Firms that build assembly lines and small warehouses lose people to fetching crates. Our buyer supplies such machine builders with finished modules, which they sell under their own names. It needs a compact self-driving transport robot with a deck and two shelves, which carries three crates between racks and work stations. People load it by hand, and each crate must come out without moving the others.

The robot works indoors, on dry floors, among people on foot. Aisles are narrow, and some doorways have sills or short ramps. Builders want to lift the crate rack off and fit a top of their own. A leaking crate must not wet the battery or electronics. If the power fails, one person must be able to roll the robot away without tools or unloading.

The maker has a general machine shop with sheet, welding, turning, milling, printing and coating, and suppliers for castings, mouldings, profiles, springs, gears, rubber and electronics.

| Item | Target or limit |
|---|---|
| Yearly volume | 100 |
| Crates | three, each 400 x 400 x 213 mm |
| Payload | 50 kg, spread over three levels |
| Aisle | turns on the spot in 800 mm |
| Height with crates | 1,650 mm at most |
| Mass with empty crates | 90 kg at most |
| Top speed | 1.2 m/s |
| Stop for a person ahead | within 1.5 m, laden, from top speed |
| Ramps | 5% |
| Sills | 10 mm |
| Running time | 8 hours on a charge |
| Existing dock | 24 V class, 10 A; two contact tips 76 mm apart, 159 mm above the floor, up to 20 mm off to either side |
| Safety standard | ISO 3691-4 |

The designer's answer:

**Turning round in 800 mm**

The aisle sets the plan. A drive axle near one end is simple, but the robot then turns about that end: with the axle 200 mm behind the middle of a 560 mm base, the far corners sweep about 1,110 mm. So I put two driven wheels on the middle line, 460 mm apart, and steer by their difference in speed. A square 560 mm base would still sweep 792 mm. With 55 mm cut off each corner it sweeps 718 mm, which leaves 41 mm a side.

The mass budget is 69.7 kg with three empty crates. Counting frame, drives and battery part by part brings me nearer 79 kg, so I size everything for 79 + 50 = 129 kg, or 1,265 N.

To speed up at 0.5 m/s² on a 5% ramp takes 129 x (0.5 + 0.49) = 128 N, or 6.4 Nm at each 200 mm wheel before rolling drag. Holding speed on the ramp takes half of that. A geared motor with its brake in line would run past 150 mm, and between tyre and battery bay I have 108 mm. I therefore put a frameless outer-rotor motor inside each wheel, without a reducer: 6 Nm rated, 15 Nm for two seconds. At 1.2 m/s the wheel turns at 12 rad/s, so a winding of 1 Nm/A gives 12 V of back EMF, well under the battery's 25.6 V.

**Grip that does not depend on the load**

Six wheels fixed to one stiff frame would leave the drive wheels hanging over any dip between the casters. Here the frame stands on four casters, and each drive wheel trails on a milled swing arm with a coil spring on its tail. The spring is fitted 20 mm short at 3.2 N/mm, so it gives 64 N. Its lever is 164 mm against the wheel's 89 mm, which makes 118 N at the tyre. With about 60 N of the drive's own weight, each tyre presses with 180 N, empty or laden. The wheel can move 10 mm down and 12 mm up between rubber buffers.

The pivot sits 42 mm above the floor and 89 mm ahead of the axle. Driving ahead therefore adds 42/89 = 0.47 of the pull to the tyre's load, and braking takes as much away. Two 6 Nm power-off brakes give 120 N and leave about 300 N on the tyres, so they hold down to a friction of about 0.4.

The worst tyre load is 180 + 12 x 11 + 0.47 x 150, about 380 N. It falls between two 6004 bearings, each good for some 5 kN standing. The tyre's middle runs 71.5 mm outboard of the arm's, so the pivot also sees about 30 Nm of twist. That sizes its 12 mm pin and the dowelled clevis. The tyre unscrews from outside with the motor closed.

**Seeing past its own casters**

A scanner on top would look over feet and pallets. Two at opposite corners would see all round, but they would take the corners I have just cut off. One scanner hangs upside down in a slot round the front, with its beam 80 mm above the floor, and sees 232 degrees. The front casters must stay under that beam. They are twin-wheel units 68 mm high with 60 mm wheels, bolted under a deck whose top is at 71 mm. The rear ones have room for 75 mm wheels. Small front wheels are the price, and it shows at sills.

Behind, there are only two ultrasonic sensors, so the robot backs at 0.3 m/s at most.

**A frame for a hundred a year**

Dies and moulds make no sense at this number. The frame is laser-cut steel, mostly 3 mm, folded, located by tabs and welded. Two bulkheads and two side walls box in the battery. Above it I use aluminium, because mass up there costs stability: 2 mm sheet for trays, covers and uprights. Axles, arms and hubs are turned or milled.

**Three crates, each within reach**

A single mast at the back would be one piece to bolt on, but every shelf would overhang it and crates could not come out at the back. Two uprights, 180 x 40 mm, stand at the sides and leave front and back open. The levels are 440 mm apart, which leaves 208 mm for hands above a crate and puts the top crate's rim at 1,464 mm. Another 100 mm per level would reach 1,664 mm and break the limit.

Each upright stands on an 8 mm steel saddle with four M8 screws and two dowels, and has two connectors at its foot. With the uprights' lower covers off and the connectors parted, eight screws free the rack, and a builder's own top can use the same faces.

**Power, leads and spills**

A 36 Ah lithium iron phosphate battery holds 25.6 x 36 = 922 Wh. Nine tenths of that over an estimated average of 99 W gives 8.4 hours. It stands between the wheels and lifts out through a 260 x 216 mm hatch in the deck. A lid on a foam gasket closes the hatch, and spills run round it and out at the rim's open corners.

Controls sit on a tray at the front bulkhead and power parts on one at the rear, each held by three M5. Leads between them run along both sides, through edged windows. Motor leads leave through the hollow axles, with a slack loop for the arm's swing. The charging leads also hang in a loop, so the front cover draws off with its contacts connected. The two charging pads are 50 mm wide.

A handle in a sunken tub at the rear pulls both brakes off by cable and locks there with a twist.

**Putting it together**

The frame is welded and coated, then turned over for casters and skirt. The drives are built on the bench, slid in from the sides and forward onto their dowels. Scanner, trays, service panel and harness follow, then the deck and the covers. The rack is built on the bench and lowered on. The battery goes in last. In service each base cover comes off with four screws from above, the robot standing on its wheels.

**Check against the brief**

- Volume: met; nothing needs a die or mould of its own.
- Crates: met; three levels, open at front and back. A 400 mm crate passes between uprights 480 mm apart, and lifts 33 mm over the rim with 208 mm free above it.
- Payload: the drives are sized for 50 kg; the rack is to be tested under load.
- Aisle: met, 718 mm. The stop buttons make it 602 mm wide, inside that circle.
- Height: met, 1,464 mm.
- Mass: to be weighed; 69.7 kg budgeted, about 79 kg estimated.
- Speed: 1.2 m/s by the motor's figures, to be tested.
- Stop: 120 N on 129 kg takes 0.77 m, plus 0.24 m of response, so 1.01 m; to be tested, above all on slippery floors.
- Ramps: to be tested; the torque is there, at 0.6 m/s.
- Sills: missed from rest. The front casters carry about 500 N laden, and a 10 mm edge asks 1.12 times that, 560 N, against 300 N at peak torque. Crossing at a roll of 0.25 m/s is to be tested, and is doubtful laden: the centre of mass then lies higher than the 395 mm between front and rear casters, so a sill that slows the robot adds more load to the front ones than push. 5 mm from rest is borderline. Every sill on the route therefore gets a ramp on both sides before the robot runs there: an aluminium wedge 800 mm wide and 200 mm long, milled from 10 mm plate down to a 1 mm edge, which makes 4.5%, and screwed to the floor. One pair is to come with each robot; more pairs, and lower ones, are to be made to order. The wedges are still to be drawn, and the buyer has yet to say whether they may be screwed to its customers' floors. Crossing on the ramps is to be tested too.
- Running time: 8.4 hours estimated, a thin margin, to be tested.
- Dock: met; the pads' middles are 76 mm apart and 159 mm up, 4 mm² leads and a 15 A fuse carry the 10 A, and at 20 mm off, a tip's centre is still 4 mm inside the pad's flat face.
- ISO 3691-4: to be assessed. Backing among people stays open: the ultrasonic sensors report to the IO board, not to the safety controller, so the rear needs a safety-rated scanner or bumper before release.
- Removable top: met; the rack takes the side stop and reset buttons and both aerials with it, so a new top must carry its own.
- Spills: to be tested.
- Rolling away without power: the handle needs no tools; its pull, about 90 N, and the push that rolls 129 kg are to be tested.

The main weakness is a push high up. Empty and braked, the robot starts to lift a pair of casters at roughly 55 to 70 N fore and aft on the top shelf, and about 50 N sideways. The sprung drives that give constant grip also take 360 N off the casters. A 100 N push is more than this footprint bears, and the robot could fall on whoever loads it, so safe loading is missed. Before release the base must get anti-tip feet that pass a 10 mm sill, clear the dock, stay inside the 800 mm circle and are tested to hold it under that push. A fixed foot needs some 12 mm of air to pass the sill. Even at the front edge, 102 mm ahead of where the front casters stand, it touches only after the robot has leaned about 7 degrees. Still to be worked out are how far the feet must reach, whether they must come down when the robot stands, and how the frame carries them. The model doesn't have these feet yet.

design.py (build123d, millimetres) builds the pieces and their assembly, and ends with product, the parts list, where each made piece names the folder of its shop programs. Its other words: bodies: what moves as one, the first standing still; joins: how the copies of a body hold; joints: a tree, each at 0 in the pose drawn; stops: copies that meet at the end of a range; couples: gears, screws, belts and cables; rolls: how it runs on the floor; springs: their two ends; cables: drawn only; order: each copy with the way it comes from, and how far; show: about six seconds of the product at work; along: threaded on before the wire is fixed; carries: the load of its use; yearly: how many are made in a year; spec: the ratings, loads, sizes and flows of such a product; drives: what moves each axis; tools: tool points with their payload. Part 1 of 4:

FILE: design.py
"""Compact transport robot with a deck and two crate shelves. It drives toward -y; the wheels' axis is x."""

import math
from itertools import pairwise

from build123d import *


# Outside
HALF, CHAMFER = 280, 55
CLEARANCE, SKIRT_TOP, SLOT_TOP, DECK_Z = 20, 45, 88, 352
SLOT_END, SEAM = -92, 0.5
RIM, SHELF_PITCH = 52, 440
LEVELS = [DECK_Z + k * SHELF_PITCH for k in range(3)]
UPRIGHT_W, UPRIGHT_T, UPRIGHT_TOP, UPRIGHT_CHAMFER = 180, 40, 1415, 38
ANTENNA_L, ANTENNA_W, ANTENNA_H = 124, 36, 12  # the black crown of each upright is an antenna
STOP_Z, RESET_Z = 1285, 1205
LENS_L, LENS_H, LENS_PROUD = 310, 24, 3
PAD_L, PAD_H, PAD_X, PAD_Z = 50, 32, 38, 159
HOLDER_L, HOLDER_H = 134, 40
SCANNER_Y, SCANNER_HEAD_D = -238, 50
CRATE, CRATE_H = 400, 213

# Sheet; every bend has an inner radius of one thickness, and cut edges that lie open on the outside are broken before coating
SKIN, PLATE = 2, 3
CLEAR = {3: 3.4, 4: 4.5, 5: 5.5, 6: 6.6, 8: 9}
CLINCH_HOLE, STANDOFF_HOLE = {3: 4.2, 4: 5.4, 5: 6.4, 6: 8.7}, {3: 4.2, 4: 7.1}
TAB, TAB_PLAY = 20, 0.3
DOWEL, DOWEL_L, DOWEL_PLAY = 5, 14, 0.1
SIDES = (1, -1)


def mirrored(*spots):
    """Each spot on the right, and its twin on the left."""
    return [(side * x, y) for x, y in spots for side in SIDES]


def corners(x, y, about=(0, 0)):
    return [(about[0] + i * x, about[1] + j * y) for j in SIDES for i in SIDES]


def ring(diameter, count, start=0):
    turns = [math.radians(start + k * 360 / count) for k in range(count)]
    return [(diameter / 2 * math.cos(a), diameter / 2 * math.sin(a)) for a in turns]


# Casters: low twin-wheel ones in front, which stay under the scan plane, and stem casters under the rear ledge
SCAN_Z, SCAN_WINDOW = 80, 8
TWIN_H, TWIN_D, TWIN_W, TWIN_X, TWIN_TRAIL, TWIN_WELL_D = 68, 60, 14, 15, 18, 110
CASTER_PLATE, CASTER_PLATE_T, CASTER_PITCH, FRONT_CASTERS = 70, 2.5, 56, mirrored((120, -196))
CASTER_BOLTS = [spot for at in FRONT_CASTERS for spot in corners(CASTER_PITCH / 2, CASTER_PITCH / 2, at)]
CASTER_H, CASTER_D, CASTER_W, CASTER_TRAIL, CASTER_WELL_D, STEM_D, STEM_L = 90, 75, 25, 25, 134, 12, 20
CASTER_X, CASTER_Y = 190, 192
REAR_CASTERS = mirrored((CASTER_X, CASTER_Y))

# Frame
FRAME_HALF = HALF - 2 * SKIN
FLOOR_Z = CLEARANCE + SKIN
LEDGE_Z, REAR_LEDGE_HALF, LEDGE_WINDOW = SLOT_TOP + SKIN, 240, (290, 96, 20)
FLOOR_TOP, CASTER_DECK_TOP, LEDGE_TOP = FLOOR_Z + PLATE, TWIN_H + PLATE, LEDGE_Z + PLATE
BAY_L = 240
FRONT_Y, REAR_Y = -BAY_L / 2, BAY_L / 2
WALL_X, WALL_TAB_Z, WALL_TABS_Y = 94, 140, (-60, 60)
SEAT_Z = 237
SEAT_TOP = SEAT_Z + PLATE
GUSSET_L, GUSSET_H, GUSSET_TAB, GUSSET_SPAN = 110, 85, 60, 50
SADDLE_X, SADDLE_END, SADDLE_T = 200, 130, 8
WELL_X, WELL_Y = 192, 88
LEG_W, LEG_T, LEG_TOP = 94, 6, 112
SLOT_HALF_WALL = [(36, -207), (92, -253), (147, -253), (272, -104)]
SLOT_WALL = [(-x, y) for x, y in SLOT_HALF_WALL[::-1]] + SLOT_HALF_WALL
SCAN_WALL = [SLOT_WALL[k] for k in (0, 3, 4, 7)]  # leaves the scanner 232 degrees, out through the slot's whole length
CASTER_DECK_BACK = [(270, -100), (150, -152)]
TRUNK, TRUNKS_AT = (84, 72, 12), mirrored((215, 294))
RISER, RISER_D = (122, -78), 26
VENT, VENT_PITCH, INLET_AT = 5, 9, (215, -220)

# Covers and deck
RETURN = 22
SCREW_LINE = HALF - 13
HOOK_HEAD, HOOK_SHOULDER, HOOK_THREAD, HOOK_SLOT = (8.5, 2.4), (5.5, 2.5), 6, (6, 9)  # shoulder screw DIN 923 M4, and the slot that slides onto it
RETURN_END, WHEEL_NOTCH, TONGUE = SADDLE_END + 2, 8, (15, 26)
PIN_SHANK, PIN_NECK = 4, PLATE + 0.3  # the front cover's pins stand up into the ledge, so that nothing hangs into the scanner's field
FRONT_COVER_PINS = mirrored((150, -SCREW_LINE), (SCREW_LINE, -RETURN_END - 2.5 - HOOK_SLOT[1]))
REAR_COVER_HOOKS = mirrored((SCREW_LINE, SLOT_END - 5), (70, SCREW_LINE))
CORNER_SCREW = 243  # outside the load plate, so that a cover comes off with four screws from above
FRONT_COVER_TOPS = mirrored((CORNER_SCREW, -CORNER_SCREW), (SCREW_LINE, -150))
REAR_COVER_TOPS = mirrored((CORNER_SCREW, CORNER_SCREW), (SCREW_LINE, 150))
SKIRT_POSTS = mirrored((70, -258), (240, -205))
DECK_BOLTS, HATCH, HATCH_R = corners(193, 80), (260, 216), 15
GASKET_W, GASKET_T, LID_Z = 20, 6, SKIN + 4  # the lid's standoffs let the foam be squeezed by a third
LID = [size + 2 * GASKET_W for size in HATCH]
LID_SCREW_X, LID_SCREW_Y = ((size + GASKET_W) / 2 for size in HATCH)
LID_SCREWS = [*corners(LID_SCREW_X - 50, LID_SCREW_Y), *corners(LID_SCREW_X, LID_SCREW_Y - 58)]
TUBE_W, TUBE_H, TUBE_WALL, TUBE_L, TUBE_X, TUBE_SCREW_Y = 30, 15, 2, 480, 221, 200
PLATE_SCREWS, PLATE_RESTS, REST_D = corners(TUBE_X, TUBE_SCREW_Y), [(0, 150), (0, -150)], 20
RIVET_NUT = (6, 4, 10)
LOAD_W, LOAD_Z = 470, SKIN + TUBE_H
CRATE_PLAY, STOP_L, STOP_H, STOP_FOOT, STOP_LEAN = 2, 130, 20, 20, 15
HOOD_Y, HOOD_HALF, HOOD_Z = -252, 180, 45
LIGHT_Z, LIGHT_STUD_X, LIGHT_L, LIGHT_H, DIFFUSER_BACK, LIGHT_PLUG_X = RIM / 2, 162, 336, 32, 5, 130
DECK_LEAD, DECK_LEAD_D = (LIGHT_PLUG_X, -215), 14
LIGHT_POCKET = (300, 16)
PCB, VOLTS, CONTROL_VOLTS = 1.6, 25.6, 24
HOLDER_FLANGE, HOLDER_T, HOLDER_STUD_X, HOLDER_FLOOR, PAD_T, PAD_R, PAD_PLAY = (170, 44), 12, 77, 4, 12, 4, 0.2
PAD_BOSS, PAD_WASHER, PAD_THREAD, PAD_DRILL = 12, (15, 5.3, 1.2), 11, 12.5

# Uprights
INNER_X = HALF - UPRIGHT_T
LIP_X = INNER_X + SKIN
LIP, LIP_SCREW_Y, SHELF_BOLT_Z, SHELF_PIN_Z, SHELF_PIN_D, SHELF_PIN_L, DECK_PLAY = 28, 74, 36, 20, 5, 6, 1.5
COVER_L, COVER_SCREW_Z, TOP_SCREW_Z = SHELF_PITCH - RIM - 2, 165, 1345
COVERS_Z = [z + (RIM + SHELF_PITCH) / 2 for z in LEVELS[:2]]
FOOT_T, FOOT_X, FOOT_BOLT_X, FOOT_BOLTS_Y, FOOT_DOWELS_Y = 6, HALF - 19, HALF - 26, (-42, -22, 22, 42), (-70, 70)
SHELF_LEAD_Z, SHELF_LEAD_D, BUSHING_WALL = SKIN + TUBE_H / 2, 10, 0.8  # a light's plug, 7.3 across corners, passes the bushings
STOP_THREAD, BUTTON_THREAD, SONAR_THREAD, ANTENNA_THREAD, SOCKET_THREAD = 22, 19, 18, 12, 16
SHELL_TOP, SHELL_CHAMFER, ANTENNA_X = UPRIGHT_TOP - ANTENNA_H, UPRIGHT_CHAMFER - ANTENNA_H, HALF - UPRIGHT_T / 2
COAX_X, COAX_Y, COAX_THREAD, COAX_ENDS = HALF - 15, -56, 6.35, (-17, 12)  # RP-SMA, 1/4-36
PANEL_PLAY = 0.3

# Suspension
# The frame stands on its four casters. Each drive wheel trails on a swing arm that a coil spring presses down: with its own weight 180 N, laden or not, and 11 N more
# for each mm that it rises. Driving ahead presses it down further, by 0.47 of its pull. A drive wheel reaches 10 below the plane of the casters, and 12 above it.
WHEEL_D, TYRE_W, TYRE_X = 200, 50, 205
AXLE_Z = WHEEL_D / 2
ARM_X, ARM_T, ARM_R, ARM_EYE_R, PIVOT_Y, PIVOT_Z = 146, 25, 50, 15, -89, 42
ARM_MID, ARM_DROP = ARM_X + ARM_T / 2, AXLE_Z - PIVOT_Z
ARM_REACH = math.hypot(PIVOT_Y, ARM_DROP)
TAIL_END, TAIL_H, ARM_FILLET, ARM_WINDOW_AT, ARM_WINDOW_D = 90, 22, 8.5, (24, -48), 32
PIN_D, PIN_PLAY, BUSH_D, BUSH_L, BUSH_FLANGE = 12, 0.03, 14, 12, 1
CLIP_GROOVE_D, CLIP_T = 10, 1.2
CLEVIS_W, CLEVIS_FOOT, CLEVIS_EAR, CLEVIS_FRONT, CLEVIS_BELOW, CLEVIS_ABOVE, CLEVIS_BACK = 50, 90, 13, 15, 15, 21, 6
CLEVIS_BOLTS, CLEVIS_DOWELS = mirrored((36, -7)), mirrored((36, 11))
LEG_BACK = FRONT_Y + LEG_T
CLEVIS_REACH = PIVOT_Y - LEG_BACK
CLEVIS_GAP = ARM_T + 2 * BUSH_FLANGE + 0.4
BUFFER_D, BUFFER_H, BUFFER_STUD, BUFFER_NUT, SPACER_L, SPACER_THREAD = 20, 15, 10, 9, 60, 14
BUFFERS = mirrored((ARM_MID, 0))
SPRING_Y, SPRING_D, SPRING_WIRE, SPRING_COILS, SPRING_FREE = 75, 30, 2.5, 6, 91  # 3.2 N/mm: 64 N as fitted, 132 N at the upper buffer and 5 N at the lower
SEAT_FLANGE, SEAT_SPIGOT_D, SEAT_H = 3, 24, 11
SPRINGS, SPRING_Z, SPRING_TOP = mirrored((ARM_MID, SPRING_Y)), AXLE_Z + SEAT_FLANGE, SEAT_Z - SPACER_L - SEAT_FLANGE


def swing(rise):
    """The angle of a swing arm whose axle has risen so far in the frame."""
    return round(math.degrees(math.asin((ARM_DROP + rise) / ARM_REACH) - math.asin(ARM_DROP / ARM_REACH)), 2)


DROOP, BUMP = swing(FLOOR_TOP + BUFFER_H + ARM_R - AXLE_Z), swing(SEAT_Z - SPACER_L - BUFFER_H - ARM_R - AXLE_Z)

# Hub drive, by distance from the robot's middle
AXLE_D, COLLAR_D, AXLE_BORE, AXLE_X, AXLE_PITCH, AXLE_RELIEF = 20, 26, 10, 133, 1.5, (17.5, 147, 150)
BEARING_D, BEARING_W, BEARINGS_X, SHIM = 42, 12, (200, 246), 3  # the inner bearing locates the wheel; the outer one floats on the axle
AXLE_END = 272  # a pilot: the outer bearing rides on it for the last 26 of the drum's way, and the magnets reach the stator only in the last 24
AXLE_PLAY, BOND, RACE_SEAT, CLIP_PLAY = 0.02, 0.05, BEARING_D - 0.02, 0.05  # the bearing seats are N7
AXLE_CLIP, BORE_CLIP = (19, 1.3, 1.2), (44.5, 1.85, 1.75)  # groove's diameter and width, ring's thickness: DIN 471 for 20, DIN 472 for 42
KEY, KEY_L, KEY_DEPTH, KEYWAY_TO, KEYS_X = 6, 16, 3.5, 12.8, (160, 232)  # DIN 6885 for a 20 mm shaft
LEAD_WINDOW, AXLE_BORE_END = (213, 233), 230
BRAKE_X, BRAKE_D, BRAKE_L, BRAKE_PCD, BRAKE_DISC_X = ARM_X + ARM_T, 100, 22, 84, 185
LEVER_X, LEVER_PIN, LEVER_L, LEVER_SWING, LEVER_WINDOW = 184, 56, 40, 30, (44, 90, 12)
STAY_Y, BOWDEN_D, BOWDEN_Z, PULL = 44, 5, AXLE_Z + LEVER_PIN + LEVER_L, 20
BOWDEN_WAYS = mirrored((LEVER_X, BOWDEN_Z))
COVER_X, DOG_D, DOG_FLATS, DOG_L, COVER_BORE, COVER_BOSS, COVER_T, SPIGOT_L, RACE_RELIEF = 183, 40, 36, 12, 28, 54, 4, 2, 35
DRUM_D, DRUM_PCD, DOME_D, DOME_X, DRUM_THREAD = 160, 150, 56, 262, 10
TYRE_PLAY, TYRE_FLANGE = 0.1, (136, 3)  # the tyre slides on from outside and is screwed to the closed motor
ROTOR_D, ROTOR_BORE, ROTOR_X, ROTOR_L = 140, 130, 215, 26
STATOR_D, STATOR_BORE, STATOR_X, STATOR_L, WINDING = 128, 90, 217, 22, 5
CARRIER_X, CARRIER_HUB, WEB_X, CARRIER_LIP = BEARINGS_X[0] + BEARING_W + SHIM, 32, 229, (96, 3)
READER_R, READER_SCREWS = 32, 13
KEYWAY, WINDOW_W, WINDOW_R, NOTCH_W, NOTCH_L = KEY + 0.03, 10.6, 3.5, 11, 13
BRAKE_BOLTS, DRUM_BOLTS = ring(BRAKE_PCD, 3), ring(DRUM_PCD, 6)

# Battery and electronics
BATTERY, BATTERY_PORTS, HANDLE = (166, 197, 173), [(x, 75) for x in (55, -55, 0)], (120, 20, 35)
BATTERY_Z, POST_D, BOOT_H = FLOOR_TOP + SKIN, 16, 20
CLAMP_HALF, CLAMP_W, CLAMP_BEND_X, CLAMP_BOLT_X, CUSHION, CUSHION_SQUEEZE = 122, 84, 88, 110, (120, 20, 10), 3
CUSHIONS_AT = [(0, 28), (0, -28)]
CLAMP_Z = BATTERY_Z + BATTERY[2] + CUSHION[2] - CUSHION_SQUEEZE
TRAY_HALF, TRAY_LOW, TRAY_TOP, TRAY_BOLTS = 168, 182, 346, [(0, 334), *mirrored((65, 192))]
CONTROL_FACE, POWER_FACE = FRONT_Y - 2 * PLATE, REAR_Y + 2 * PLATE
UPPER_ROW, LOWER_ROW = 290, 210
COMPUTER_AT, COMPUTER, COMPUTER_HOLES = (88, UPPER_ROW), (136, 100, 50), corners(74, 38)
SAFETY_AT, SAFETY, SAFETY_HOLES = (-27.5, 262), (67.5, 96, 80), [(0, 55), (0, -55)]
IO_AT, IO_BOARD, IO_HOLES = (-113, UPPER_ROW), (100, 100), corners(45, 45)
DRIVER_AT, DRIVER, DRIVER_HOLES = (90, UPPER_ROW), (126, 97, 31), corners(69, 36)
POWER_AT, POWER_BOARD, POWER_HOLES = (-88, UPPER_ROW), (150, 100), corners(70, 45)
CONTACTORS_AT, CONTACTOR, CONTACTOR_HOLES = mirrored((-125, LOWER_ROW)), (54, 44, 45), [(34, 0), (-34, 0)]
FUSE_AT, FUSE, FUSE_HOLES = (0, LOWER_ROW), (64, 26, 22), [(39, 0), (-39, 0)]
RESISTORS_AT, RESISTOR, RESISTOR_BASE, RESISTOR_TAGS = [(0, 122), (0, 158)], (50, 14, 15), (28, 2.5), (72.5, 7)  # type HS50
RESISTOR_HOLES = [(way * 39.7 / 2, way * 21.4 / 2) for way in SIDES]
LUG, POST_H, PORT_H = 3, 10, 8
SCANNER, SCANNER_Z, SCANNER_BOLTS, SCANNER_PINS, SCANNER_PIN = (60, 40), LEDGE_TOP + 2, mirrored((20, 120)), mirrored((20, 130)), (3, 6)
DIAMOND_LAND, DIAMOND_W, DIAMOND_L = 0.8, 2.3, 3.7  # the second pin's head bears on two lands, which leaves the pins' distance 0.11 of room each way
DIAMOND_SHANK, DIAMOND_PRESS = 2, 0.02
BRACKET_W, BRACKET_Z, BRACKET_END, JACKS, JACK_NUT = 90, LEDGE_TOP + 7, -135, [*mirrored((36, -188)), (0, -145)], 4.7
PANEL_Y, PANEL_HALF, PANEL_TOP, PANEL_FOOT, PANEL_BOLTS = HALF - 5, 195, 250, 32, mirrored((105, 261), (186, 261))
PANEL_WINDOW, PANEL_WINDOW_Z, TUB_DEPTH = (170, 116), 172, 22
REAR_STOP_AT, ISOLATOR_AT, SOCKET_AT, RELEASE_AT, PULL_AT, ON_AT = (52, 200), (-52, 200), (-52, 142), (52, 142), (0, PANEL_WINDOW_Z), (0, 211)
SONARS_AT = mirrored((160, 145))
FAN_AT, FAN, FAN_T, GUARD_T, FAN_HOLES = (-148, 208), 60, 25, 1.5, corners(25, 25)

# Sockets of the electronics, on each one's face
COMPUTER_PORTS = {"power": (-48, -36), "scanner": (-16, -36), "usb": (16, -36), "antenna": (48, -36)}
SAFETY_PORTS = {"left": (-22, 38), "power": (0, 38), "right": (22, 38), "left brake": (-22, 19), "io": (0, 19), "right brake": (22, 19), "coil 1": (-22, 0), "speed": (0, 0),
                "coil 2": (22, 0), "pilot": (-22, -19), "torque off": (0, -19), "rear stop": (22, -19), "scanner": (0, -38), "release": (22, -38)}
DRIVER_PORTS = {"left motor": (45, 34), "left encoder": (15, 34), "right encoder": (-15, 34), "right motor": (-45, 34), "can": (45, 10), "battery": (15, 10), "speed": (-15, 10),
                "torque off": (-45, 10), "logic": (45, -14), "resistor": (45, -34), "minus": (15, -34), "plus": (-15, -34)}
RESISTOR_PORTS = {"a": (-32, 0), "b": (32, 0)}
ISOLATOR_PORTS = {"in": (-10, -8), "out": (10, 8), "charger": (-10, 8), "pack": (10, -8)}
CONTACTOR_PORTS = {"in": (16, 8), "out": (-16, 8), "coil": (0, -13)}
FUSE_PORTS = {"in": (-20, 0), "out": (20, 0)}
IO_PORTS = {"power": (38, 26), "can": (38, 8), "sonar": (38, -10), "usb": (38, -28), "deck light": (-18, 40), "shelf lights": (12, 40), "safety": (12, -43)}
POWER_PORTS = {"battery": (48, -34), "drives": (-48, -34), "pads": (56, 40), "socket": (30, 40), "charge": (64, -4), "computer": (-64, 26), "safety": (-64, 8), "io": (-62, -10),
               "fan": (-46, 42), "logic": (-28, 42), "button": (-8, 42)}
POLE, SCANNER_PORT = 5, (14, 18)
CHARGE_PEGS = mirrored((6.17, -3))  # Mega-Fit header, 2 poles


def level(z):
    return Plane.XY.offset(z)


def across(y):
    return Plane.XZ.offset(-y)


def along(x):
    return Plane.YZ.offset(x)


def octagon(inset=0):
    """The robot's plan, anticlockwise from the left end of the front face."""
    half = HALF - inset
    flat = HALF - CHAMFER - inset * math.tan(math.pi / 8)
    return [(-flat, -half), (flat, -half), (half, -flat), (half, flat), (flat, half), (-flat, half), (-half, flat), (-half, -flat)]


def folded(plane, points, t):
    """Section of a folded sheet: one face runs through the points, and the metal lies to their left."""
    near = [Vector(*p) for p in points]
    lefts = [Vector(0, 0, 1).cross(b - a).normalized() for a, b in pairwise(near)]
    turns = list(pairwise(lefts))
    far = [near[0] + lefts[0] * t, *(p + (m + n) * (t / (1 + m.dot(n))) for p, (m, n) in zip(near[1:], turns)), near[-1] + lefts[-1] * t]
    with BuildSketch(plane) as section:
        Polygon(*((p.X, p.Y) for p in near + far[::-1]), align=None)
        for p, q, (m, n) in zip(near[1:], far[1:], turns):
            outside, inside = (p, q) if m.cross(n).Z > 0 else (q, p)
            fillet(section.vertices().sort_by_distance(outside)[0], 2 * t)
            fillet(section.vertices().sort_by_distance(inside)[0], t)
    return section.sketch


def flange(a, b, out, up, height, relief=SEAM, mitre=0, t=SKIN):
    """Folds the sheet's edge a-b, on its outer face, square toward up; out is the way in which the sheet ran on."""
    run = (Vector(b) - Vector(a)).normalized()
    a, b, out, up = Vector(a) + run * relief, Vector(b) - run * relief, Vector(out), Vector(up)
    revolve(Face(Wire.make_polygon([a, b, b + up * t, a + up * t])), Axis(a + up * 2 * t, out.cross(up)), 90)
    root, leg = (out + up) * 2 * t, height - 2 * t
    taper = run * leg * math.tan(math.radians(mitre))
    extrude(Face(Wire.make_polygon([a + root, b + root, b + root + up * leg - taper, a + root + up * leg + taper])), t, dir=-out)


def rim(edges, z, way, height):
    """Flanges, up or down, on edges of a level sheet that run anticlockwise."""
    for a, b in edges:
        flange((*a, z), (*b, z), (Vector(*b) - Vector(*a)).cross(Vector(0, 0, 1)).normalized(), (0, 0, way), height)


def returns(edges, z, way):
    """Mitred flanges, turned inward at height z, on the top or bottom edge of a cover's walls."""
    for a, b in edges:
        a, b = Vector(*a, z - way * 2 * SKIN), Vector(*b, z - way * 2 * SKIN)
        flange(a, b, (0, 0, way), Vector(0, 0, 1).cross(b - a).normalized(), RETURN, relief=2.5, mitre=22.5)


def holes(plane, spots, diameter, reach=SADDLE_T):
    """Round holes, reach to both sides of the plane."""
    with BuildSketch(plane) as cut:
        with Locations(*spots):
            Circle(diameter / 2)
    extrude(cut.sketch, reach, both=True, mode=Mode.SUBTRACT)


def windows(plane, spots, width, height, radius=0, reach=SADDLE_T):
    """Square or round-cornered openings, reach to both sides of the plane."""
    with BuildSketch(plane) as cut:
        with Locations(*spots):
            RectangleRounded(width, height, radius) if radius else Rectangle(width, height)
    extrude(cut.sketch, reach, both=True, mode=Mode.SUBTRACT)


def hook_slots(z, spots, way, t=SKIN):
    """Slots that hold the foot of a cover, each with a flared mouth that opens along y toward way."""
    half, mouth = HOOK_SLOT[0] / 2, HOOK_SLOT[1]
    with BuildSketch(level(z)) as cut:
        with Locations(*spots):
            Circle(half)
            flank = [(half, 0), (half, mouth - 3), (half + 1, mouth), (half + 1, mouth + 1)]
            Polygon(*flank, *((-x, y) for x, y in flank[::-1]), rotation=90 - 90 * way, align=None)
    extrude(cut.sketch, t, mode=Mode.SUBTRACT)


def blind(plane, spots, d, pitch, thread, depth):
    """Tapped blind holes that go in against the plane's normal, each with its drill's point."""
    core = (d - pitch) / 2
    for spot in spots:
        mouth = Plane(plane.from_local_coords(spot), x_dir=plane.x_dir, z_dir=plane.z_dir)
        with BuildSketch(Plane(mouth.origin, x_dir=mouth.x_dir, z_dir=-mouth.y_dir)) as cut:
            Polygon((0, 0), (d / 2, 0), (d / 2, -thread), (core, -thread), (core, -depth), (0, -depth - 0.6 * core), align=None)
        revolve(cut.sketch, Axis(mouth.origin, mouth.z_dir), mode=Mode.SUBTRACT)


def turned(profile, mode=Mode.ADD):
    """Revolves an outline of (diameter, z) about the z axis."""
    with BuildSketch(Plane.XZ) as half:
        Polygon(*((d / 2, z) for d, z in profile), align=None)
    revolve(half.sketch, Axis.Z, mode=mode)


def shifted(spots, by, flip=1):
    return [(by[0] + flip * x, by[1] + y) for x, y in spots]


ON_BASE = (Align.CENTER, Align.CENTER, Align.MIN)


# ---- Welded frame
RIB_X = WALL_X + PLATE / 2
FRONT_GUSSETS, REAR_GUSSETS = mirrored((RIB_X, FRONT_Y - PLATE)), mirrored(*((CASTER_X + way * GUSSET_SPAN / 2, REAR_Y + PLATE) for way in SIDES))
LEGS = mirrored((ARM_MID, FRONT_Y + LEG_T / 2))
CLEVIS_SCREWS, CLEVIS_PINS = ([spot for side in SIDES for spot in shifted(spots, (side * ARM_MID, PIVOT_Z))] for spots in (CLEVIS_BOLTS, CLEVIS_DOWELS))
RESISTOR_SCREWS = [spot for at in RESISTORS_AT for spot in shifted(RESISTOR_HOLES, at, -1)]
CONTROL_SCREWS = shifted(COMPUTER_HOLES, COMPUTER_AT) + shifted(SAFETY_HOLES, SAFETY_AT)
POWER_SCREWS = shifted(DRIVER_HOLES, DRIVER_AT) + shifted(FUSE_HOLES, FUSE_AT) + [spot for at in CONTACTORS_AT for spot in shifted(CONTACTOR_HOLES, at)]
IO_POSTS, POWER_POSTS = shifted(IO_HOLES, IO_AT), shifted(POWER_HOLES, POWER_AT)


def make_floor_plate():
    top = level(FLOOR_TOP)
    with BuildPart() as p:
        with BuildSketch(level(FLOOR_Z)):
            Polygon(*octagon(2 * SKIN), align=None)
        extrude(amount=PLATE)
        holes(top, FRONT_CASTERS, TWIN_WELL_D)
        holes(top, REAR_CASTERS, CASTER_WELL_D)
        windows(top, mirrored((HALF, 0)), 2 * (HALF - WELL_X), 2 * WELL_Y, 6)  # open to the sides, so that a wheel comes off
        windows(top, mirrored(*((RIB_X, y) for y in WALL_TABS_Y)), PLATE + TAB_PLAY, TAB + TAB_PLAY)
        windows(top, LEGS, TAB + TAB_PLAY, LEG_T + TAB_PLAY)
        windows(top, [(0, CASTER_Y)], 200, 100, 20)
        holes(top, BUFFERS, CLEAR[6])
        holes(top, REAR_COVER_HOOKS, 4)
        holes(top, SKIRT_POSTS, CLEAR[4])
    return p.part


def make_side_wall():
    with BuildPart() as p:
        with BuildSketch(Plane.YZ):
            with Locations((0, (FLOOR_TOP + SEAT_Z) / 2)):
                Rectangle(BAY_L, SEAT_Z - FLOOR_TOP)
                RectangleRounded(BAY_L - 80, 130, 25, mode=Mode.SUBTRACT)
            with Locations(*((y, FLOOR_TOP) for y in WALL_TABS_Y)):
                Rectangle(TAB, 2 * PLATE)
            with Locations((0, WALL_TAB_Z)):
                Rectangle(BAY_L + 2 * PLATE, TAB)
        extrude(amount=PLATE / 2, both=True)
    return p.part


def make_pivot_leg():
    """Carries a clevis, between the floor plate and the back of the front bulkhead."""
    with BuildPart() as p:
        with BuildSketch(Plane.XZ):
            with Locations((0, (FLOOR_TOP + LEG_TOP) / 2)):
                Rectangle(LEG_W, LEG_TOP - FLOOR_TOP)
            with Locations((0, FLOOR_TOP)):
                Rectangle(TAB, 2 * PLATE)
        extrude(amount=LEG_T / 2, both=True)
        windows(Plane.XZ, [(0, (FLOOR_TOP + LEG_TOP) / 2)], 40, 50, 10)
        holes(Plane.XZ, shifted(CLEVIS_BOLTS, (0, PIVOT_Z)), 6)
        holes(Plane.XZ, shifted(CLEVIS_DOWELS, (0, PIVOT_Z)), DOWEL + DOWEL_PLAY)
    return p.part


def bulkhead(y, unit_screws):
    """What both cross walls have: the robot's plan, seats for the saddles and side walls, ways for leads and air, and the holes of a tray."""
    face = across(y)
    with BuildSketch() as plan:
        Polygon(*octagon(2 * SKIN), align=None)
    extrude(plan.sketch, DECK_Z, mode=Mode.INTERSECT)
    windows(face, mirrored((SADDLE_X + 50, DECK_Z)), 100, 2 * SADDLE_T)
    windows(face, mirrored((RIB_X, WALL_TAB_Z)), PLATE + TAB_PLAY, TAB + TAB_PLAY)
    windows(face, TRUNKS_AT, *TRUNK)
    windows(face, mirrored((88, UPPER_ROW)), 110, 56, 15)
    holes(face, TRAY_BOLTS, CLINCH_HOLE[5])
    holes(face, unit_screws, 10)  # room for the nuts on the back of the tray


def make_front_bulkhead():
    """Its foot is folded out into the ledge that roofs the scanner's slot and bears on the front casters."""
    ledge = level(LEDGE_Z)
    with BuildPart() as p:
        extrude(folded(Plane.YZ, [(-FRAME_HALF, LEDGE_Z), (FRONT_Y, LEDGE_Z), (FRONT_Y, DECK_Z)], PLATE), FRAME_HALF, both=True)
        bulkhead(FRONT_Y, CONTROL_SCREWS)
        windows(across(FRONT_Y), [(0, WALL_TAB_Z + 3)], 140, 62, 20)
        with BuildSketch(ledge):
            with Locations((0, SCANNER_Y - 1.5)):
                SlotCenterToCenter(3, SCANNER_HEAD_D + 3, rotation=90)  # the scanner draws forward off its pins
        extrude(amount=PLATE, mode=Mode.SUBTRACT)
        windows(ledge, mirrored(*((INLET_AT[0], INLET_AT[1] + VENT_PITCH * k) for k in range(-2, 3))), 40, VENT, 2)  # cooling air comes in here, and the horn sounds out
        windows(ledge, shifted(FRONT_GUSSETS, (0, -GUSSET_TAB)), PLATE + TAB_PLAY, TAB + TAB_PLAY)
        holes(ledge, JACKS, 5)
        hook_slots(LEDGE_Z, FRONT_COVER_PINS, -1, PLATE)
        with BuildSketch(ledge):
            with Locations(*shifted(FRONT_COVER_PINS[2:], (0, -HOOK_SLOT[1] - 50))):
                Rectangle(HOOK_SLOT[0] + 2, 100)  # way of the pins at the sides
            with Locations(*mirrored((HALF, FRONT_COVER_PINS[2][1] - HOOK_SLOT[1] - 50))):
                Rectangle(2 * (HALF - SCREW_LINE), 100)
        extrude(amount=PLATE, mode=Mode.SUBTRACT)
    return p.part


def make_rear_bulkhead():
    """Its foot is folded out into a ledge that bears on the rear casters and carries the service panel; a leg at each end stands on the floor plate."""
    ledge, face, leg, relief = level(LEDGE_Z), across(REAR_Y), REAR_LEDGE_HALF + PLATE, LEDGE_Z + 3 * PLATE
    with BuildPart() as p:
        extrude(folded(Plane.YZ, [(REAR_Y, DECK_Z), (REAR_Y, LEDGE_Z), (FRAME_HALF, LEDGE_Z)], PLATE), REAR_LEDGE_HALF, both=True)
        with BuildSketch(face):
            Polygon((REAR_LEDGE_HALF, DECK_Z), (REAR_LEDGE_HALF, relief), (leg, relief), (leg, FLOOR_TOP), (FRAME_HALF, FLOOR_TOP), (FRAME_HALF, DECK_Z), align=None)
            mirror(about=Plane.YZ)
        extrude(amount=PLATE, dir=(0, 1, 0))
        bulkhead(REAR_Y, POWER_SCREWS)
        holes(face, BOWDEN_WAYS, RISER_D)
        holes(face, RESISTOR_SCREWS, CLINCH_HOLE[3])
        windows(ledge, [(0, CASTER_Y)], *LEDGE_WINDOW)
        holes(ledge, REAR_CASTERS, STEM_D + 0.5)
        holes(ledge, PANEL_BOLTS, CLINCH_HOLE[5])
        windows(ledge, shifted(REAR_GUSSETS, (0, GUSSET_TAB)), PLATE + TAB_PLAY, TAB + TAB_PLAY)
    return p.part


def make_gusset():
    with BuildPart() as p:
        with BuildSketch(Plane.YZ):
            Polygon((8, 0), (GUSSET_L, 0), (GUSSET_L, 10), (10, GUSSET_H), (0, GUSSET_H), (0, 8), align=None)
            with Locations((GUSSET_TAB, 0)):
                Rectangle(TAB, 2 * PLATE)
        extrude(amount=PLATE / 2, both=True)
    return p.part


def make_slot_wall():
    """Runs round the front casters, and ends under the scan plane."""
    with BuildPart() as p:
        extrude(folded(level(FLOOR_TOP), SLOT_WALL, SKIN), TWIN_H - FLOOR_TOP, dir=(0, 0, 1))
    return p.part


def make_caster_deck():
    with BuildPart() as p:
        with BuildSketch(level(TWIN_H)):
            Polygon(*SLOT_WALL, *CASTER_DECK_BACK, *shifted(CASTER_DECK_BACK[::-1], (0, 0), -1), align=None)
        extrude(amount=PLATE)
        holes(level(TWIN_H), CASTER_BOLTS, CLINCH_HOLE[5])
    return p.part


def make_scan_wall():
    """Closes the slot behind the scanner's field, and leads the front casters' load into the ledge."""
    with BuildPart() as p:
        extrude(folded(level(CASTER_DECK_TOP), SCAN_WALL, SKIN), LEDGE_Z - CASTER_DECK_TOP, dir=(0, 0, 1))
    return p.part


def make_seat_plate():
    with BuildPart() as p:
        with BuildSketch():
            with Locations(((WALL_X + FRAME_HALF) / 2, 0)):
                Rectangle(FRAME_HALF - WALL_X, BAY_L)
        extrude(amount=PLATE / 2, both=True)
        holes(Plane.XY, [BUFFERS[0], SPRINGS[0]], CLEAR[6])
        holes(Plane.XY, [(CLAMP_BOLT_X, 0)], CLINCH_HOLE[5])
        windows(Plane.XY, [(LEVER_X + 6, 0)], *LEVER_WINDOW)  # the brake's release cable is hooked in and set through this
        holes(Plane.XY, [RISER], RISER_D)
    return p.part


def make_saddle():
    with BuildPart() as p:
        with BuildSketch():
            with Locations(((SADDLE_X + FRAME_HALF) / 2, 0)):
                RectangleRounded(FRAME_HALF - SADDLE_X, 2 * SADDLE_END, 4)
            with Locations(*shifted(DECK_BOLTS[::2], (10, 0))):
                SlotCenterToCenter(20, 20)
        extrude(amount=SADDLE_T / 2, both=True)
        holes(Plane.XY, [(FOOT_BOLT_X, y) for y in FOOT_BOLTS_Y], 8)
        holes(Plane.XY, [(FOOT_X, y) for y in FOOT_DOWELS_Y], DOWEL)
        holes(Plane.XY, [(FOOT_X, 0)], SOCKET_THREAD)
        holes(Plane.XY, [(COAX_X, COAX_Y)], CLEAR[6])
        holes(Plane.XY, DECK_BOLTS[::2], 6)
    return p.part


def make_battery_tray():
    x, y = (size / 2 + 1 - SKIN for size in BATTERY[:2])
    with BuildPart() as p:
        Box(2 * x, 2 * y, SKIN, align=ON_BASE)
        rim(pairwise([(-x, -y), (x, -y), (x, y), (-x, y), (-x, -y)]), 0, 1, 30)
        windows(Plane.XY, [(0, 0)], 100, 130, 15)
    return p.part


def make_battery_clamp():
    half = [(CLAMP_BEND_X, CLAMP_Z), (CLAMP_BEND_X, SEAT_TOP), (CLAMP_HALF, SEAT_TOP)]
    with BuildPart() as p:
        extrude(folded(Plane.XZ, [(-x, z) for x, z in half[::-1]] + half, PLATE), CLAMP_W / 2, both=True)
        holes(level(SEAT_TOP), mirrored((CLAMP_BOLT_X, 0)), CLEAR[5])
        windows(level(CLAMP_Z), [(0, 0)], HANDLE[0] + 10, HANDLE[1] + 8, 4)
    return p.part


def make_battery_pad():
    with BuildPart() as p:
        with BuildSketch():
            RectangleRounded(*CUSHION[:2], 4)
        extrude(amount=CUSHION[2])
    return p.part


# ---- Covers
def make_front_cover():
    plan, end = octagon(), SLOT_END - SEAM
    path = [(-HALF, end), plan[7], *plan[:3], (HALF, end)]
    stop = -RETURN_END
    short = [(-HALF, stop), *path[1:-1], (HALF, stop)]
    face = across(-HALF)
    with BuildPart() as p:
        extrude(folded(level(SLOT_TOP + 2 * SKIN), path, SKIN), DECK_Z - SLOT_TOP - 4 * SKIN, dir=(0, 0, 1))
        returns(pairwise(short), DECK_Z, 1)
        returns(pairwise(short), SLOT_TOP, -1)
        with Locations(*((x, end, SLOT_TOP) for x, _ in mirrored((HALF - SKIN / 2, 0)))):
            Box(SKIN, end - stop, DECK_Z - SEAM - SLOT_TOP, align=(Align.CENTER, Align.MAX, Align.MIN))
        windows(face, [(0, PAD_Z)], HOLDER_L + 0.6, HOLDER_H + 0.6, 4.3)
        holes(face, mirrored((HOLDER_STUD_X, PAD_Z)), 4)
        holes(level(SLOT_TOP), [(0, SCANNER_Y)], SCANNER_HEAD_D + 6)
        holes(level(SLOT_TOP), FRONT_COVER_PINS, PIN_SHANK)
        holes(level(DECK_Z), FRONT_COVER_TOPS, CLINCH_HOLE[4])
    return p.part


def make_rear_cover():
    plan, start = octagon(), RETURN_END
    path = [(HALF, SLOT_END), *plan[3:7], (-HALF, SLOT_END)]
    short = [(HALF, start), *path[1:-1], (-HALF, start)]
    face = across(HALF)
    with BuildPart() as p:
        extrude(folded(level(CLEARANCE + 2 * SKIN), path, SKIN), DECK_Z - CLEARANCE - 4 * SKIN, dir=(0, 0, 1))
        returns(pairwise(short), DECK_Z, 1)
        returns(pairwise(path), CLEARANCE, -1)
        with Locations(*((x, SLOT_END, DECK_Z - 2 * SKIN) for x, _ in mirrored((HALF - SKIN / 2, 0)))):
            Box(SKIN, start - SLOT_END, 2 * SKIN - SEAM, align=(Align.CENTER, Align.MIN, Align.MIN))
        windows(level(CLEARANCE), mirrored((HALF - RETURN, -WELL_Y)), 2 * WHEEL_NOTCH, 4 * WELL_Y, 4)  # keeps 11 from the tyre and 9 from its screws
        with BuildSketch(level(CLEARANCE)):
            with Locations(*shifted(REAR_COVER_HOOKS[:2], (0, TONGUE[1] / 2 - HOOK_SLOT[1]))):
                Rectangle(*TONGUE)  # for the foremost hook
        extrude(amount=SKIN)
        windows(face, [(0, PANEL_WINDOW_Z)], *PANEL_WINDOW, 8)
        holes(face, SONARS_AT, 26)
        windows(face, [(FAN_AT[0], FAN_AT[1] + VENT_PITCH * k) for k in range(-3, 4)], FAN, VENT, 2)
        hook_slots(CLEARANCE, REAR_COVER_HOOKS, -1)
        holes(level(DECK_Z), REAR_COVER_TOPS, CLINCH_HOLE[4])
    return p.part


def make_front_skirt():
    plan, end, (wall_x, wall_y) = octagon(2 * SKIN), SLOT_END - SEAM, SLOT_WALL[-1]
    path = [(-FRAME_HALF, end), plan[7], *plan[:3], (FRAME_HALF, end)]
    with BuildPart() as p:
        with BuildSketch(level(SKIRT_TOP - SKIN)):
            Polygon(*path, (wall_x + 1, end), (wall_x + 1, wall_y - 1.5), *shifted(SLOT_WALL[-2:0:-1], (0, -2)), (-wall_x - 1, wall_y - 1.5), (-wall_x - 1, end), align=None)
        extrude(amount=SKIN)
        rim(pairwise(path), SKIRT_TOP, -1, SKIRT_TOP - CLEARANCE)
        holes(level(SKIRT_TOP), SKIRT_POSTS, STANDOFF_HOLE[4])
    return p.part


# ---- Deck and shelves
def crate_tray(play):
    """An open tray with a folded rim, notched for the uprights with so much play, and slotted for the light bar."""
    plan, notch, root = octagon(2 * SKIN), UPRIGHT_W / 2 + 1, LIP_X - play - 2 * SKIN
    front = [(-FRAME_HALF, -notch), plan[7], *plan[:3], (FRAME_HALF, -notch)]
    back = [(-x, -y) for x, y in front]
    with BuildSketch() as floor:
        Polygon(*front, (root, -notch), (root, notch), *back, (-root, notch), (-root, -notch), align=None)
    extrude(floor.sketch, SKIN)
    rim([*pairwise(front), *pairwise(back)], 0, 1, RIM)
    rim([((side * root, side * (3 - notch)), (side * root, side * (notch - 3))) for side in SIDES], 0, 1, RIM)
    with BuildSketch(across(-HALF)) as slot:
        with Locations((0, LIGHT_Z)):
            SlotOverall(LENS_L + 0.6, LENS_H + 0.6)
    extrude(slot.sketch, SKIN, both=True, mode=Mode.SUBTRACT)
    holes(across(-HALF), mirrored((LIGHT_STUD_X, LIGHT_Z)), 3)


def make_deck_tray():
    with BuildPart() as p:
        crate_tray(DECK_PLAY)
        holes(Plane.XY, FRONT_COVER_TOPS + REAR_COVER_TOPS, CLEAR[4])
        holes(Plane.XY, DECK_BOLTS, CLEAR[6])
        holes(Plane.XY, [DECK_LEAD], DECK_LEAD_D)
        windows(Plane.XY, [(0, 0)], *HATCH, HATCH_R)  # the battery lifts out through this hatch
        holes(Plane.XY, LID_SCREWS, STANDOFF_HOLE[4])
    return p.part


def make_hatch_lid():  # what is spilt on the deck runs round it, and out at the rim's open corners
    with BuildPart() as p:
        with BuildSketch():
            RectangleRounded(*LID, HATCH_R + GASKET_W)
        extrude(amount=SKIN)
        holes(Plane.XY, LID_SCREWS, CLEAR[4])
    return p.part


def make_hatch_gasket():
    with BuildPart() as p:
        with BuildSketch():
            RectangleRounded(*LID, HATCH_R + GASKET_W)
            RectangleRounded(*HATCH, HATCH_R, mode=Mode.SUBTRACT)
        extrude(amount=GASKET_T)
        holes(Plane.XY, LID_SCREWS, 7.5)
    return p.part


def make_shelf_tray():
    with BuildPart() as p:
        crate_tray(0)
        for side in SIDES:
            holes(along(side * LIP_X), mirrored((LIP_SCREW_Y, SHELF_BOLT_Z)), CLEAR[6])
            windows(along(side * LIP_X), mirrored((LIP_SCREW_Y, SHELF_PIN_Z)), SHELF_PIN_D + 3, SHELF_PIN_D + 0.3, SHELF_PIN_D / 2)  # it hangs on the uprights' pins
        holes(along(LIP_X), [(0, SHELF_LEAD_Z)], SHELF_LEAD_D)  # way of the light's lead
    return p.part


def make_bearer():  # runs fore and aft past the notch in the rim
    with BuildPart() as p:
        with BuildSketch(Plane.YZ):
            Rectangle(TUBE_W, TUBE_H)
            Rectangle(TUBE_W - 2 * TUBE_WALL, TUBE_H - 2 * TUBE_WALL, mode=Mode.SUBTRACT)
        extrude(amount=TUBE_L / 2, both=True)
        holes(level(TUBE_H / 2), mirrored((TUBE_SCREW_Y, 0)), RIVET_NUT[0], TUBE_WALL + 1)
        holes(Plane.XZ, [(0, 0)], SHELF_LEAD_D, TUBE_W)
    return p.part


def make_load_plate():
    """The crate's floor. It slides out between the uprights; its front edge is folded into a hood over the light bar."""
    root, lip = HOOD_Y + 2 * SKIN, FRAME_HALF - 8
    with BuildPart() as p:
        with BuildSketch(level(LOAD_Z)):
            Polygon(*octagon(SKIN + 1.5), align=None)
            Rectangle(LOAD_W, 2 * HALF, mode=Mode.INTERSECT)
            with Locations((0, root - 50), (0, lip + 50)):
                Rectangle(2 * HOOD_HALF + 6, 100, mode=Mode.SUBTRACT)
        extrude(amount=SKIN)
        extrude(folded(Plane.YZ, [(SKIN + 1 - HALF, HOOD_Z), (HOOD_Y, HOOD_Z), (HOOD_Y, LOAD_Z), (root + 5, LOAD_Z)], SKIN), HOOD_HALF, both=True)
        rim([((HOOD_HALF, lip), (-HOOD_HALF, lip))], LOAD_Z + SKIN, -1, LOAD_Z)
        holes(level(LOAD_Z), PLATE_SCREWS, CLEAR[4])
    return p.part


def make_crate_stop():  # four of them keep a crate in the middle of its plate; each leans outward, as a lead-in
    lean = STOP_H * math.tan(math.radians(STOP_LEAN))
    with BuildPart() as p:
        extrude(folded(Plane.XZ, [(lean, STOP_H), (0, 0), (STOP_FOOT, 0)], SKIN), STOP_L / 2, both=True)
    return p.part


def make_diffuser():
    with BuildPart() as p:
        with BuildSketch():
            RectangleRounded(LIGHT_L, LIGHT_H, 3)
        extrude(amount=-DIFFUSER_BACK)
        with BuildSketch():
            SlotOverall(LENS_L, LENS_H)
        extrude(amount=SKIN + LENS_PROUD)
        chamfer(p.edges().group_by(Axis.Z)[-1], 1)
        with BuildSketch():
            SlotOverall(*LIGHT_POCKET)
        extrude(amount=-DIFFUSER_BACK, mode=Mode.SUBTRACT)
        holes(Plane.XY, mirrored((LIGHT_STUD_X, 0)), CLEAR[3])
    return p.part


def circuit_board(size, spots, pegs=()):
    with BuildPart() as p:
        with BuildSketch():
            RectangleRounded(*size, 3)
        extrude(amount=PCB)
        holes(Plane.XY, spots, 3.2)
        if pegs:
            holes(Plane.XY, pegs, 3)
    return p.part


def make_light_board():
    return circuit_board((LIGHT_L, LIGHT_H), mirrored((LIGHT_STUD_X, 0)))


def make_power_board():
    return circuit_board(POWER_BOARD, POWER_HOLES, shifted(CHARGE_PEGS, POWER_PORTS["charge"]))


def make_io_board():
    return circuit_board(IO_BOARD, IO_HOLES)


# ---- Uprights
def upright_outline(inset=0, bottom=DECK_Z):
    half, top, corner = UPRIGHT_W / 2 - inset, SHELL_TOP - inset, SHELL_CHAMFER - inset * (1 - math.tan(math.pi / 8))
    return [(half, bottom), (half, top - corner), (half - corner, top), (corner - half, top), (-half, top - corner), (-half, bottom)]


LIP_SCREWS = mirrored(*((LIP_SCREW_Y, z) for z in [*(middle + way * COVER_SCREW_Z for middle in COVERS_Z for way in SIDES), TOP_SCREW_Z]))
SHELF_BOLTS, SHELF_PINS = (mirrored(*((LIP_SCREW_Y, z + rise) for z in LEVELS[1:])) for rise in (SHELF_BOLT_Z, SHELF_PIN_Z))


def make_upright():
    half, web = UPRIGHT_W / 2, upright_outline(2 * SKIN)
    with BuildPart() as p:
        channel = [(LIP_X, LIP - half), (LIP_X, -half), (HALF, -half), (HALF, half), (LIP_X, half), (LIP_X, half - LIP)]
        extrude(folded(level(DECK_Z), channel, SKIN), web[1][1] - DECK_Z, dir=(0, 0, 1))
        with BuildSketch(along(HALF - SKIN)):
            Polygon(*web[1:5], align=None)
        extrude(amount=SKIN)
        for a, b in pairwise(web[1:5]):
            a, b = Vector(HALF, *a), Vector(HALF, *b)
            flange(a, b, (b - a).cross(Vector(1, 0, 0)).normalized(), (-1, 0, 0), UPRIGHT_T - SKIN)
        holes(along(HALF), [(0, STOP_Z)], STOP_THREAD + PANEL_PLAY)
        holes(along(HALF), [(0, RESET_Z)], BUTTON_THREAD + PANEL_PLAY)
        holes(level(SHELL_TOP), [(ANTENNA_X, 0)], ANTENNA_THREAD + PANEL_PLAY)
        holes(along(LIP_X), LIP_SCREWS, CLINCH_HOLE[4])
        holes(along(LIP_X), SHELF_BOLTS, CLINCH_HOLE[6])
        holes(along(LIP_X), SHELF_PINS, SHELF_PIN_D)
    return p.part


def make_upright_foot():
    with BuildPart() as p:
        with BuildSketch():
            RectangleRounded(UPRIGHT_T - 3 * SKIN - 0.2, UPRIGHT_W - 2 * SKIN - 0.2, 3)
        extrude(amount=FOOT_T)
        holes(Plane.XY, [(FOOT_BOLT_X - FOOT_X, y) for y in FOOT_BOLTS_Y], CLEAR[8])
        holes(Plane.XY, [(0, y) for y in FOOT_DOWELS_Y], DOWEL + 2 * DOWEL_PLAY)
        holes(Plane.XY, [(0, 0)], 21.6)
        holes(Plane.XY, [(COAX_X - FOOT_X, way * COAX_Y) for way in SIDES], 12)
    return p.part


def make_upright_cover():
    """Closes an upright between two trays, and comes off with the trays in place."""
    with BuildPart() as p:
        Box(UPRIGHT_W, COVER_L, SKIN, align=ON_BASE)
        holes(Plane.XY, corners(LIP_SCREW_Y, COVER_SCREW_Z), CLEAR[4])
    return p.part


def make_upright_top_cover():
    face = along(INNER_X)
    with BuildPart() as p:
        with BuildSketch(face) as outline:
            Polygon(*upright_outline(bottom=LEVELS[2] + RIM + 1), align=None)
            fillet(outline.vertices().sort_by(Axis.Y)[2:], 2 * SKIN)
        extrude(amount=SKIN)
        holes(face, LIP_SCREWS[-2:], CLEAR[4])
    return p.part

# ---- Charging contacts
def make_contact_holder():
    with BuildPart() as p:
        with BuildSketch():
            RectangleRounded(*HOLDER_FLANGE, 4)
        extrude(amount=-HOLDER_T)
        with BuildSketch():
            RectangleRounded(HOLDER_L, HOLDER_H, 4)
        extrude(amount=SKIN + 1)
        windows(level(SKIN + 1), mirrored((PAD_X, 0)), PAD_L + PAD_PLAY, PAD_H + PAD_PLAY, PAD_R, SKIN + 1 + HOLDER_T - HOLDER_FLOOR)
        holes(Plane.XY, mirrored((PAD_X, 0)), PAD_BOSS + 0.5, HOLDER_T)
        holes(Plane.XY, mirrored((HOLDER_STUD_X, 0)), CLEAR[4], HOLDER_T)
    return p.part


def make_contact_pad():
    with BuildPart() as p:
        with BuildSketch():
            RectangleRounded(PAD_L, PAD_H, PAD_R)
        extrude(amount=PAD_T)
        chamfer(p.edges().group_by(Axis.Z)[-1], 1)
        Cylinder(PAD_BOSS / 2, HOLDER_FLOOR, align=(Align.CENTER, Align.CENTER, Align.MAX))  # the terminal is clamped on this boss, metal to metal
        blind(Plane((0, 0, -HOLDER_FLOOR), x_dir=(1, 0, 0), z_dir=(0, 0, -1)), [(0, 0)], 5, 0.8, PAD_THREAD, PAD_DRILL)
    return p.part


# ---- Mounts of the electronics
def electronics_tray(face, unit_screws, posts):
    with BuildSketch(face) as outline:
        with Locations((0, (TRAY_LOW + TRAY_TOP) / 2)):
            RectangleRounded(2 * TRAY_HALF, TRAY_TOP - TRAY_LOW, 6)
    extrude(outline.sketch, PLATE)
    holes(face, TRAY_BOLTS, CLEAR[5])
    holes(face, unit_screws, CLINCH_HOLE[4])
    holes(face, posts, STANDOFF_HOLE[3])


def make_control_tray():
    with BuildPart() as p:
        electronics_tray(across(CONTROL_FACE + PLATE), CONTROL_SCREWS, IO_POSTS)
    return p.part


def make_power_tray():
    with BuildPart() as p:
        electronics_tray(across(POWER_FACE), POWER_SCREWS, POWER_POSTS)
    return p.part


def make_scanner_bracket():
    """Stands on three studs, each between a jack nut and a lock nut: a sixth of a turn levels the scan plane by 0.1 degree in roll, or 0.2 in pitch.
    The scanner sits on a round dowel and a diamond pin, so a new one keeps the setting. Its window has 0.8 degree of room each way."""
    back = SCANNER_Y + SCANNER[0] / 2
    with BuildPart() as p:
        extrude(folded(Plane.YZ, [(back, SCANNER_Z + SCANNER[1]), (back, BRACKET_Z), (BRACKET_END, BRACKET_Z)], PLATE), BRACKET_W / 2, both=True)
        holes(across(back), SCANNER_BOLTS, CLEAR[4])
        holes(across(back), SCANNER_PINS[:1], SCANNER_PIN[0])
        holes(across(back), SCANNER_PINS[1:], DIAMOND_SHANK)
        holes(level(BRACKET_Z), JACKS, CLEAR[5])
    return p.part


def make_service_panel():
    face = across(PANEL_Y)
    with BuildPart() as p:
        extrude(folded(Plane.YZ, [(PANEL_Y - PANEL_FOOT, LEDGE_TOP), (PANEL_Y, LEDGE_TOP), (PANEL_Y, PANEL_TOP)], PLATE), PANEL_HALF, both=True)
        holes(level(LEDGE_TOP), PANEL_BOLTS, CLEAR[5])
        windows(face, [(0, PANEL_WINDOW_Z)], *PANEL_WINDOW, 2)
        holes(face, SONARS_AT, SONAR_THREAD + PANEL_PLAY)
        holes(face, [FAN_AT], FAN - 4)
        holes(face, shifted(FAN_HOLES, FAN_AT), CLEAR[4])
    return p.part


def make_control_tub():
    """Sinks the rear controls behind the cover's face. Its x runs to the robot's left."""
    x, y = (size / 2 - SKIN for size in PANEL_WINDOW)
    with BuildPart() as p:
        Box(2 * x, 2 * y, SKIN, align=ON_BASE)
        rim(pairwise([(-x, -y), (x, -y), (x, y), (-x, y), (-x, -y)]), 0, 1, TUB_DEPTH)
        for spots, thread in (([REAR_STOP_AT, ISOLATOR_AT, SOCKET_AT, PULL_AT], STOP_THREAD), ([RELEASE_AT, ON_AT], BUTTON_THREAD)):
            holes(Plane.XY, shifted(spots, (0, -PANEL_WINDOW_Z), -1), thread + PANEL_PLAY)
    return p.part


# ---- Suspension and hub drive. On the wheel's axis z points outward and x down; a swing arm's y points aft.
def keyway(length):
    with BuildSketch() as cut:
        Rectangle(KEYWAY_TO, KEYWAY, align=(Align.MIN, Align.CENTER))
    extrude(cut.sketch, length, mode=Mode.SUBTRACT)


def lead_in(diameter, z, way, spot=(0, 0), size=0.5):
    """Chamfers the mouth of a bore; way is the side on which the mouth opens."""
    with Locations(Plane((*spot, z), z_dir=(0, 0, -way))):
        Cone(diameter / 2 + size, diameter / 2 - size, 2 * size, align=ON_BASE, mode=Mode.SUBTRACT)


ARM_BROW = math.degrees(math.atan2(PIVOT_Y, ARM_DROP) - math.acos((ARM_R - ARM_EYE_R) / ARM_REACH))  # the way that the edge from boss to eye faces
BROW_ENDS = [ring(2 * ARM_R, 1, ARM_BROW)[0], *shifted(ring(2 * ARM_EYE_R, 1, ARM_BROW), (ARM_DROP, PIVOT_Y))]


def make_swing_arm():
    """The pivot's eye leads, the boss holds the axle, and the spring stands on the tail."""
    tail = [(0, ARM_R), (TAIL_H, math.sqrt(ARM_R**2 - TAIL_H**2)), (TAIL_H, TAIL_END)]
    with BuildPart() as p:
        with BuildSketch() as outline:
            Polygon((ARM_R, 0), (0, 0), *BROW_ENDS, (ARM_R, PIVOT_Y), align=None)
            Circle(ARM_R)
            with Locations((ARM_DROP, PIVOT_Y)):
                Circle(ARM_EYE_R)
            Rectangle(TAIL_H, TAIL_END, align=(Align.MIN, Align.MIN))
            fillet([outline.vertices().sort_by_distance((*spot, 0))[0] for spot in (*tail, (ARM_R, PIVOT_Y + ARM_EYE_R))], ARM_FILLET)
        extrude(amount=ARM_T)
        for spot, diameter in (((0, 0), AXLE_D), ((ARM_DROP, PIVOT_Y), BUSH_D)):
            holes(Plane.XY, [spot], diameter, ARM_T)
            lead_in(diameter, 0, -1, spot)
            lead_in(diameter, ARM_T, 1, spot)
        keyway(ARM_T)
        holes(Plane.XY, BRAKE_BOLTS, CLEAR[5], ARM_T)
        holes(Plane.XY, [ARM_WINDOW_AT], ARM_WINDOW_D, ARM_T)
        holes(Plane.YZ, [(SPRING_Y, ARM_T / 2)], 6, TAIL_H)
    return p.part


def make_arm_spring():
    return make_ring(SPRING_D, SPRING_D - 2 * SPRING_WIRE, SPRING_TOP - SPRING_Z)


def make_spring_seat():
    with BuildPart() as p:
        turned([(CLEAR[6], 0), (SPRING_D, 0), (SPRING_D, SEAT_FLANGE), (SEAT_SPIGOT_D, SEAT_FLANGE), (SEAT_SPIGOT_D, SEAT_H - 1), (SEAT_SPIGOT_D - 2, SEAT_H), (CLEAR[6], SEAT_H)])
    return p.part


def make_clevis():
    with BuildPart() as p:
        with BuildSketch(level(-CLEVIS_BELOW)):
            with Locations((0, CLEVIS_REACH)):
                Rectangle(CLEVIS_W, CLEVIS_REACH + CLEVIS_FRONT, align=(Align.CENTER, Align.MAX))
                Rectangle(CLEVIS_FOOT, CLEVIS_EAR, align=(Align.CENTER, Align.MAX))
            with Locations((0, CLEVIS_REACH - CLEVIS_BACK)):
                Rectangle(CLEVIS_GAP, CLEVIS_W, align=(Align.CENTER, Align.MAX), mode=Mode.SUBTRACT)
        extrude(amount=CLEVIS_BELOW + CLEVIS_ABOVE)
        holes(Plane.YZ, [(0, 0)], PIN_D, CLEVIS_W)
        holes(across(CLEVIS_REACH), CLEVIS_BOLTS, CLEAR[6], CLEVIS_EAR)
        holes(across(CLEVIS_REACH), CLEVIS_DOWELS, DOWEL, CLEVIS_EAR)
    return p.part


PIN_GROOVE = (CLEVIS_W + 0.2, CLEVIS_W + 0.25 + CLIP_T)
PIN_L, PIN_HEAD = CLEVIS_W + 5, (18, 3)


def make_pivot_pin():
    d = PIN_D - PIN_PLAY
    with BuildPart() as p:
        turned([(0, -PIN_HEAD[1]), (PIN_HEAD[0], -PIN_HEAD[1]), (PIN_HEAD[0], 0), (d, 0), (d, PIN_GROOVE[0]), (CLIP_GROOVE_D, PIN_GROOVE[0]),
                (CLIP_GROOVE_D, PIN_GROOVE[1]), (d, PIN_GROOVE[1]), (d, PIN_L - 1), (d - 2, PIN_L), (0, PIN_L)])
    return p.part


AXLE_SEAT, STACK_END = AXLE_D - AXLE_PLAY, STATOR_X + STATOR_L
CARRIER_END = STACK_END + CARRIER_LIP[1]
AXLE_GROOVE, BORE_GROOVE = ((d, x + CLIP_PLAY, x + CLIP_PLAY + width) for (d, width, _), x in ((AXLE_CLIP, CARRIER_END), (BORE_CLIP, BEARINGS_X[0] + BEARING_W)))


def groove(seat, d, start, end):
    turned([(seat, start), (d, start), (d, end), (seat, end)], Mode.SUBTRACT)


def make_axle():
    relief_d, relief_from, relief_to = AXLE_RELIEF
    with BuildPart() as p:
        turned([(0, AXLE_BORE_END + 0.3 * AXLE_BORE), (AXLE_BORE, AXLE_BORE_END), (AXLE_BORE, AXLE_X), (AXLE_D - 2, AXLE_X), (AXLE_SEAT, AXLE_X + 1),
                (AXLE_SEAT, relief_from), (relief_d, relief_from), (relief_d, relief_to), (AXLE_SEAT, relief_to), (AXLE_SEAT, BRAKE_X), (COLLAR_D, BRAKE_X),
                (COLLAR_D, BEARINGS_X[0]), (AXLE_SEAT, BEARINGS_X[0]), (AXLE_SEAT, AXLE_END - 1), (AXLE_SEAT - 2, AXLE_END), (0, AXLE_END)])
        groove(COLLAR_D, *AXLE_GROOVE)
        with BuildSketch(along(AXLE_D / 2 - KEY_DEPTH)):
            with Locations(*((0, x) for x in KEYS_X)):
                SlotOverall(KEY_L, KEY, rotation=90)
        extrude(amount=KEY, mode=Mode.SUBTRACT)
        with BuildSketch(Plane.YZ):
            with Locations((0, sum(LEAD_WINDOW) / 2)):
                RectangleRounded(WINDOW_W, LEAD_WINDOW[1] - LEAD_WINDOW[0], WINDOW_R)
        extrude(amount=-AXLE_D, mode=Mode.SUBTRACT)
    return p.part


COVER_FACE, COVER_END = TYRE_X - COVER_T, BEARINGS_X[0] + BEARING_W + 5
COVER_DOG = [(DOG_D - 2, COVER_X), (DOG_D, COVER_X + 1), (DOG_D, COVER_X + DOG_L), (COVER_BOSS, COVER_X + DOG_L), (COVER_BOSS, COVER_FACE), (DRUM_D, COVER_FACE)]
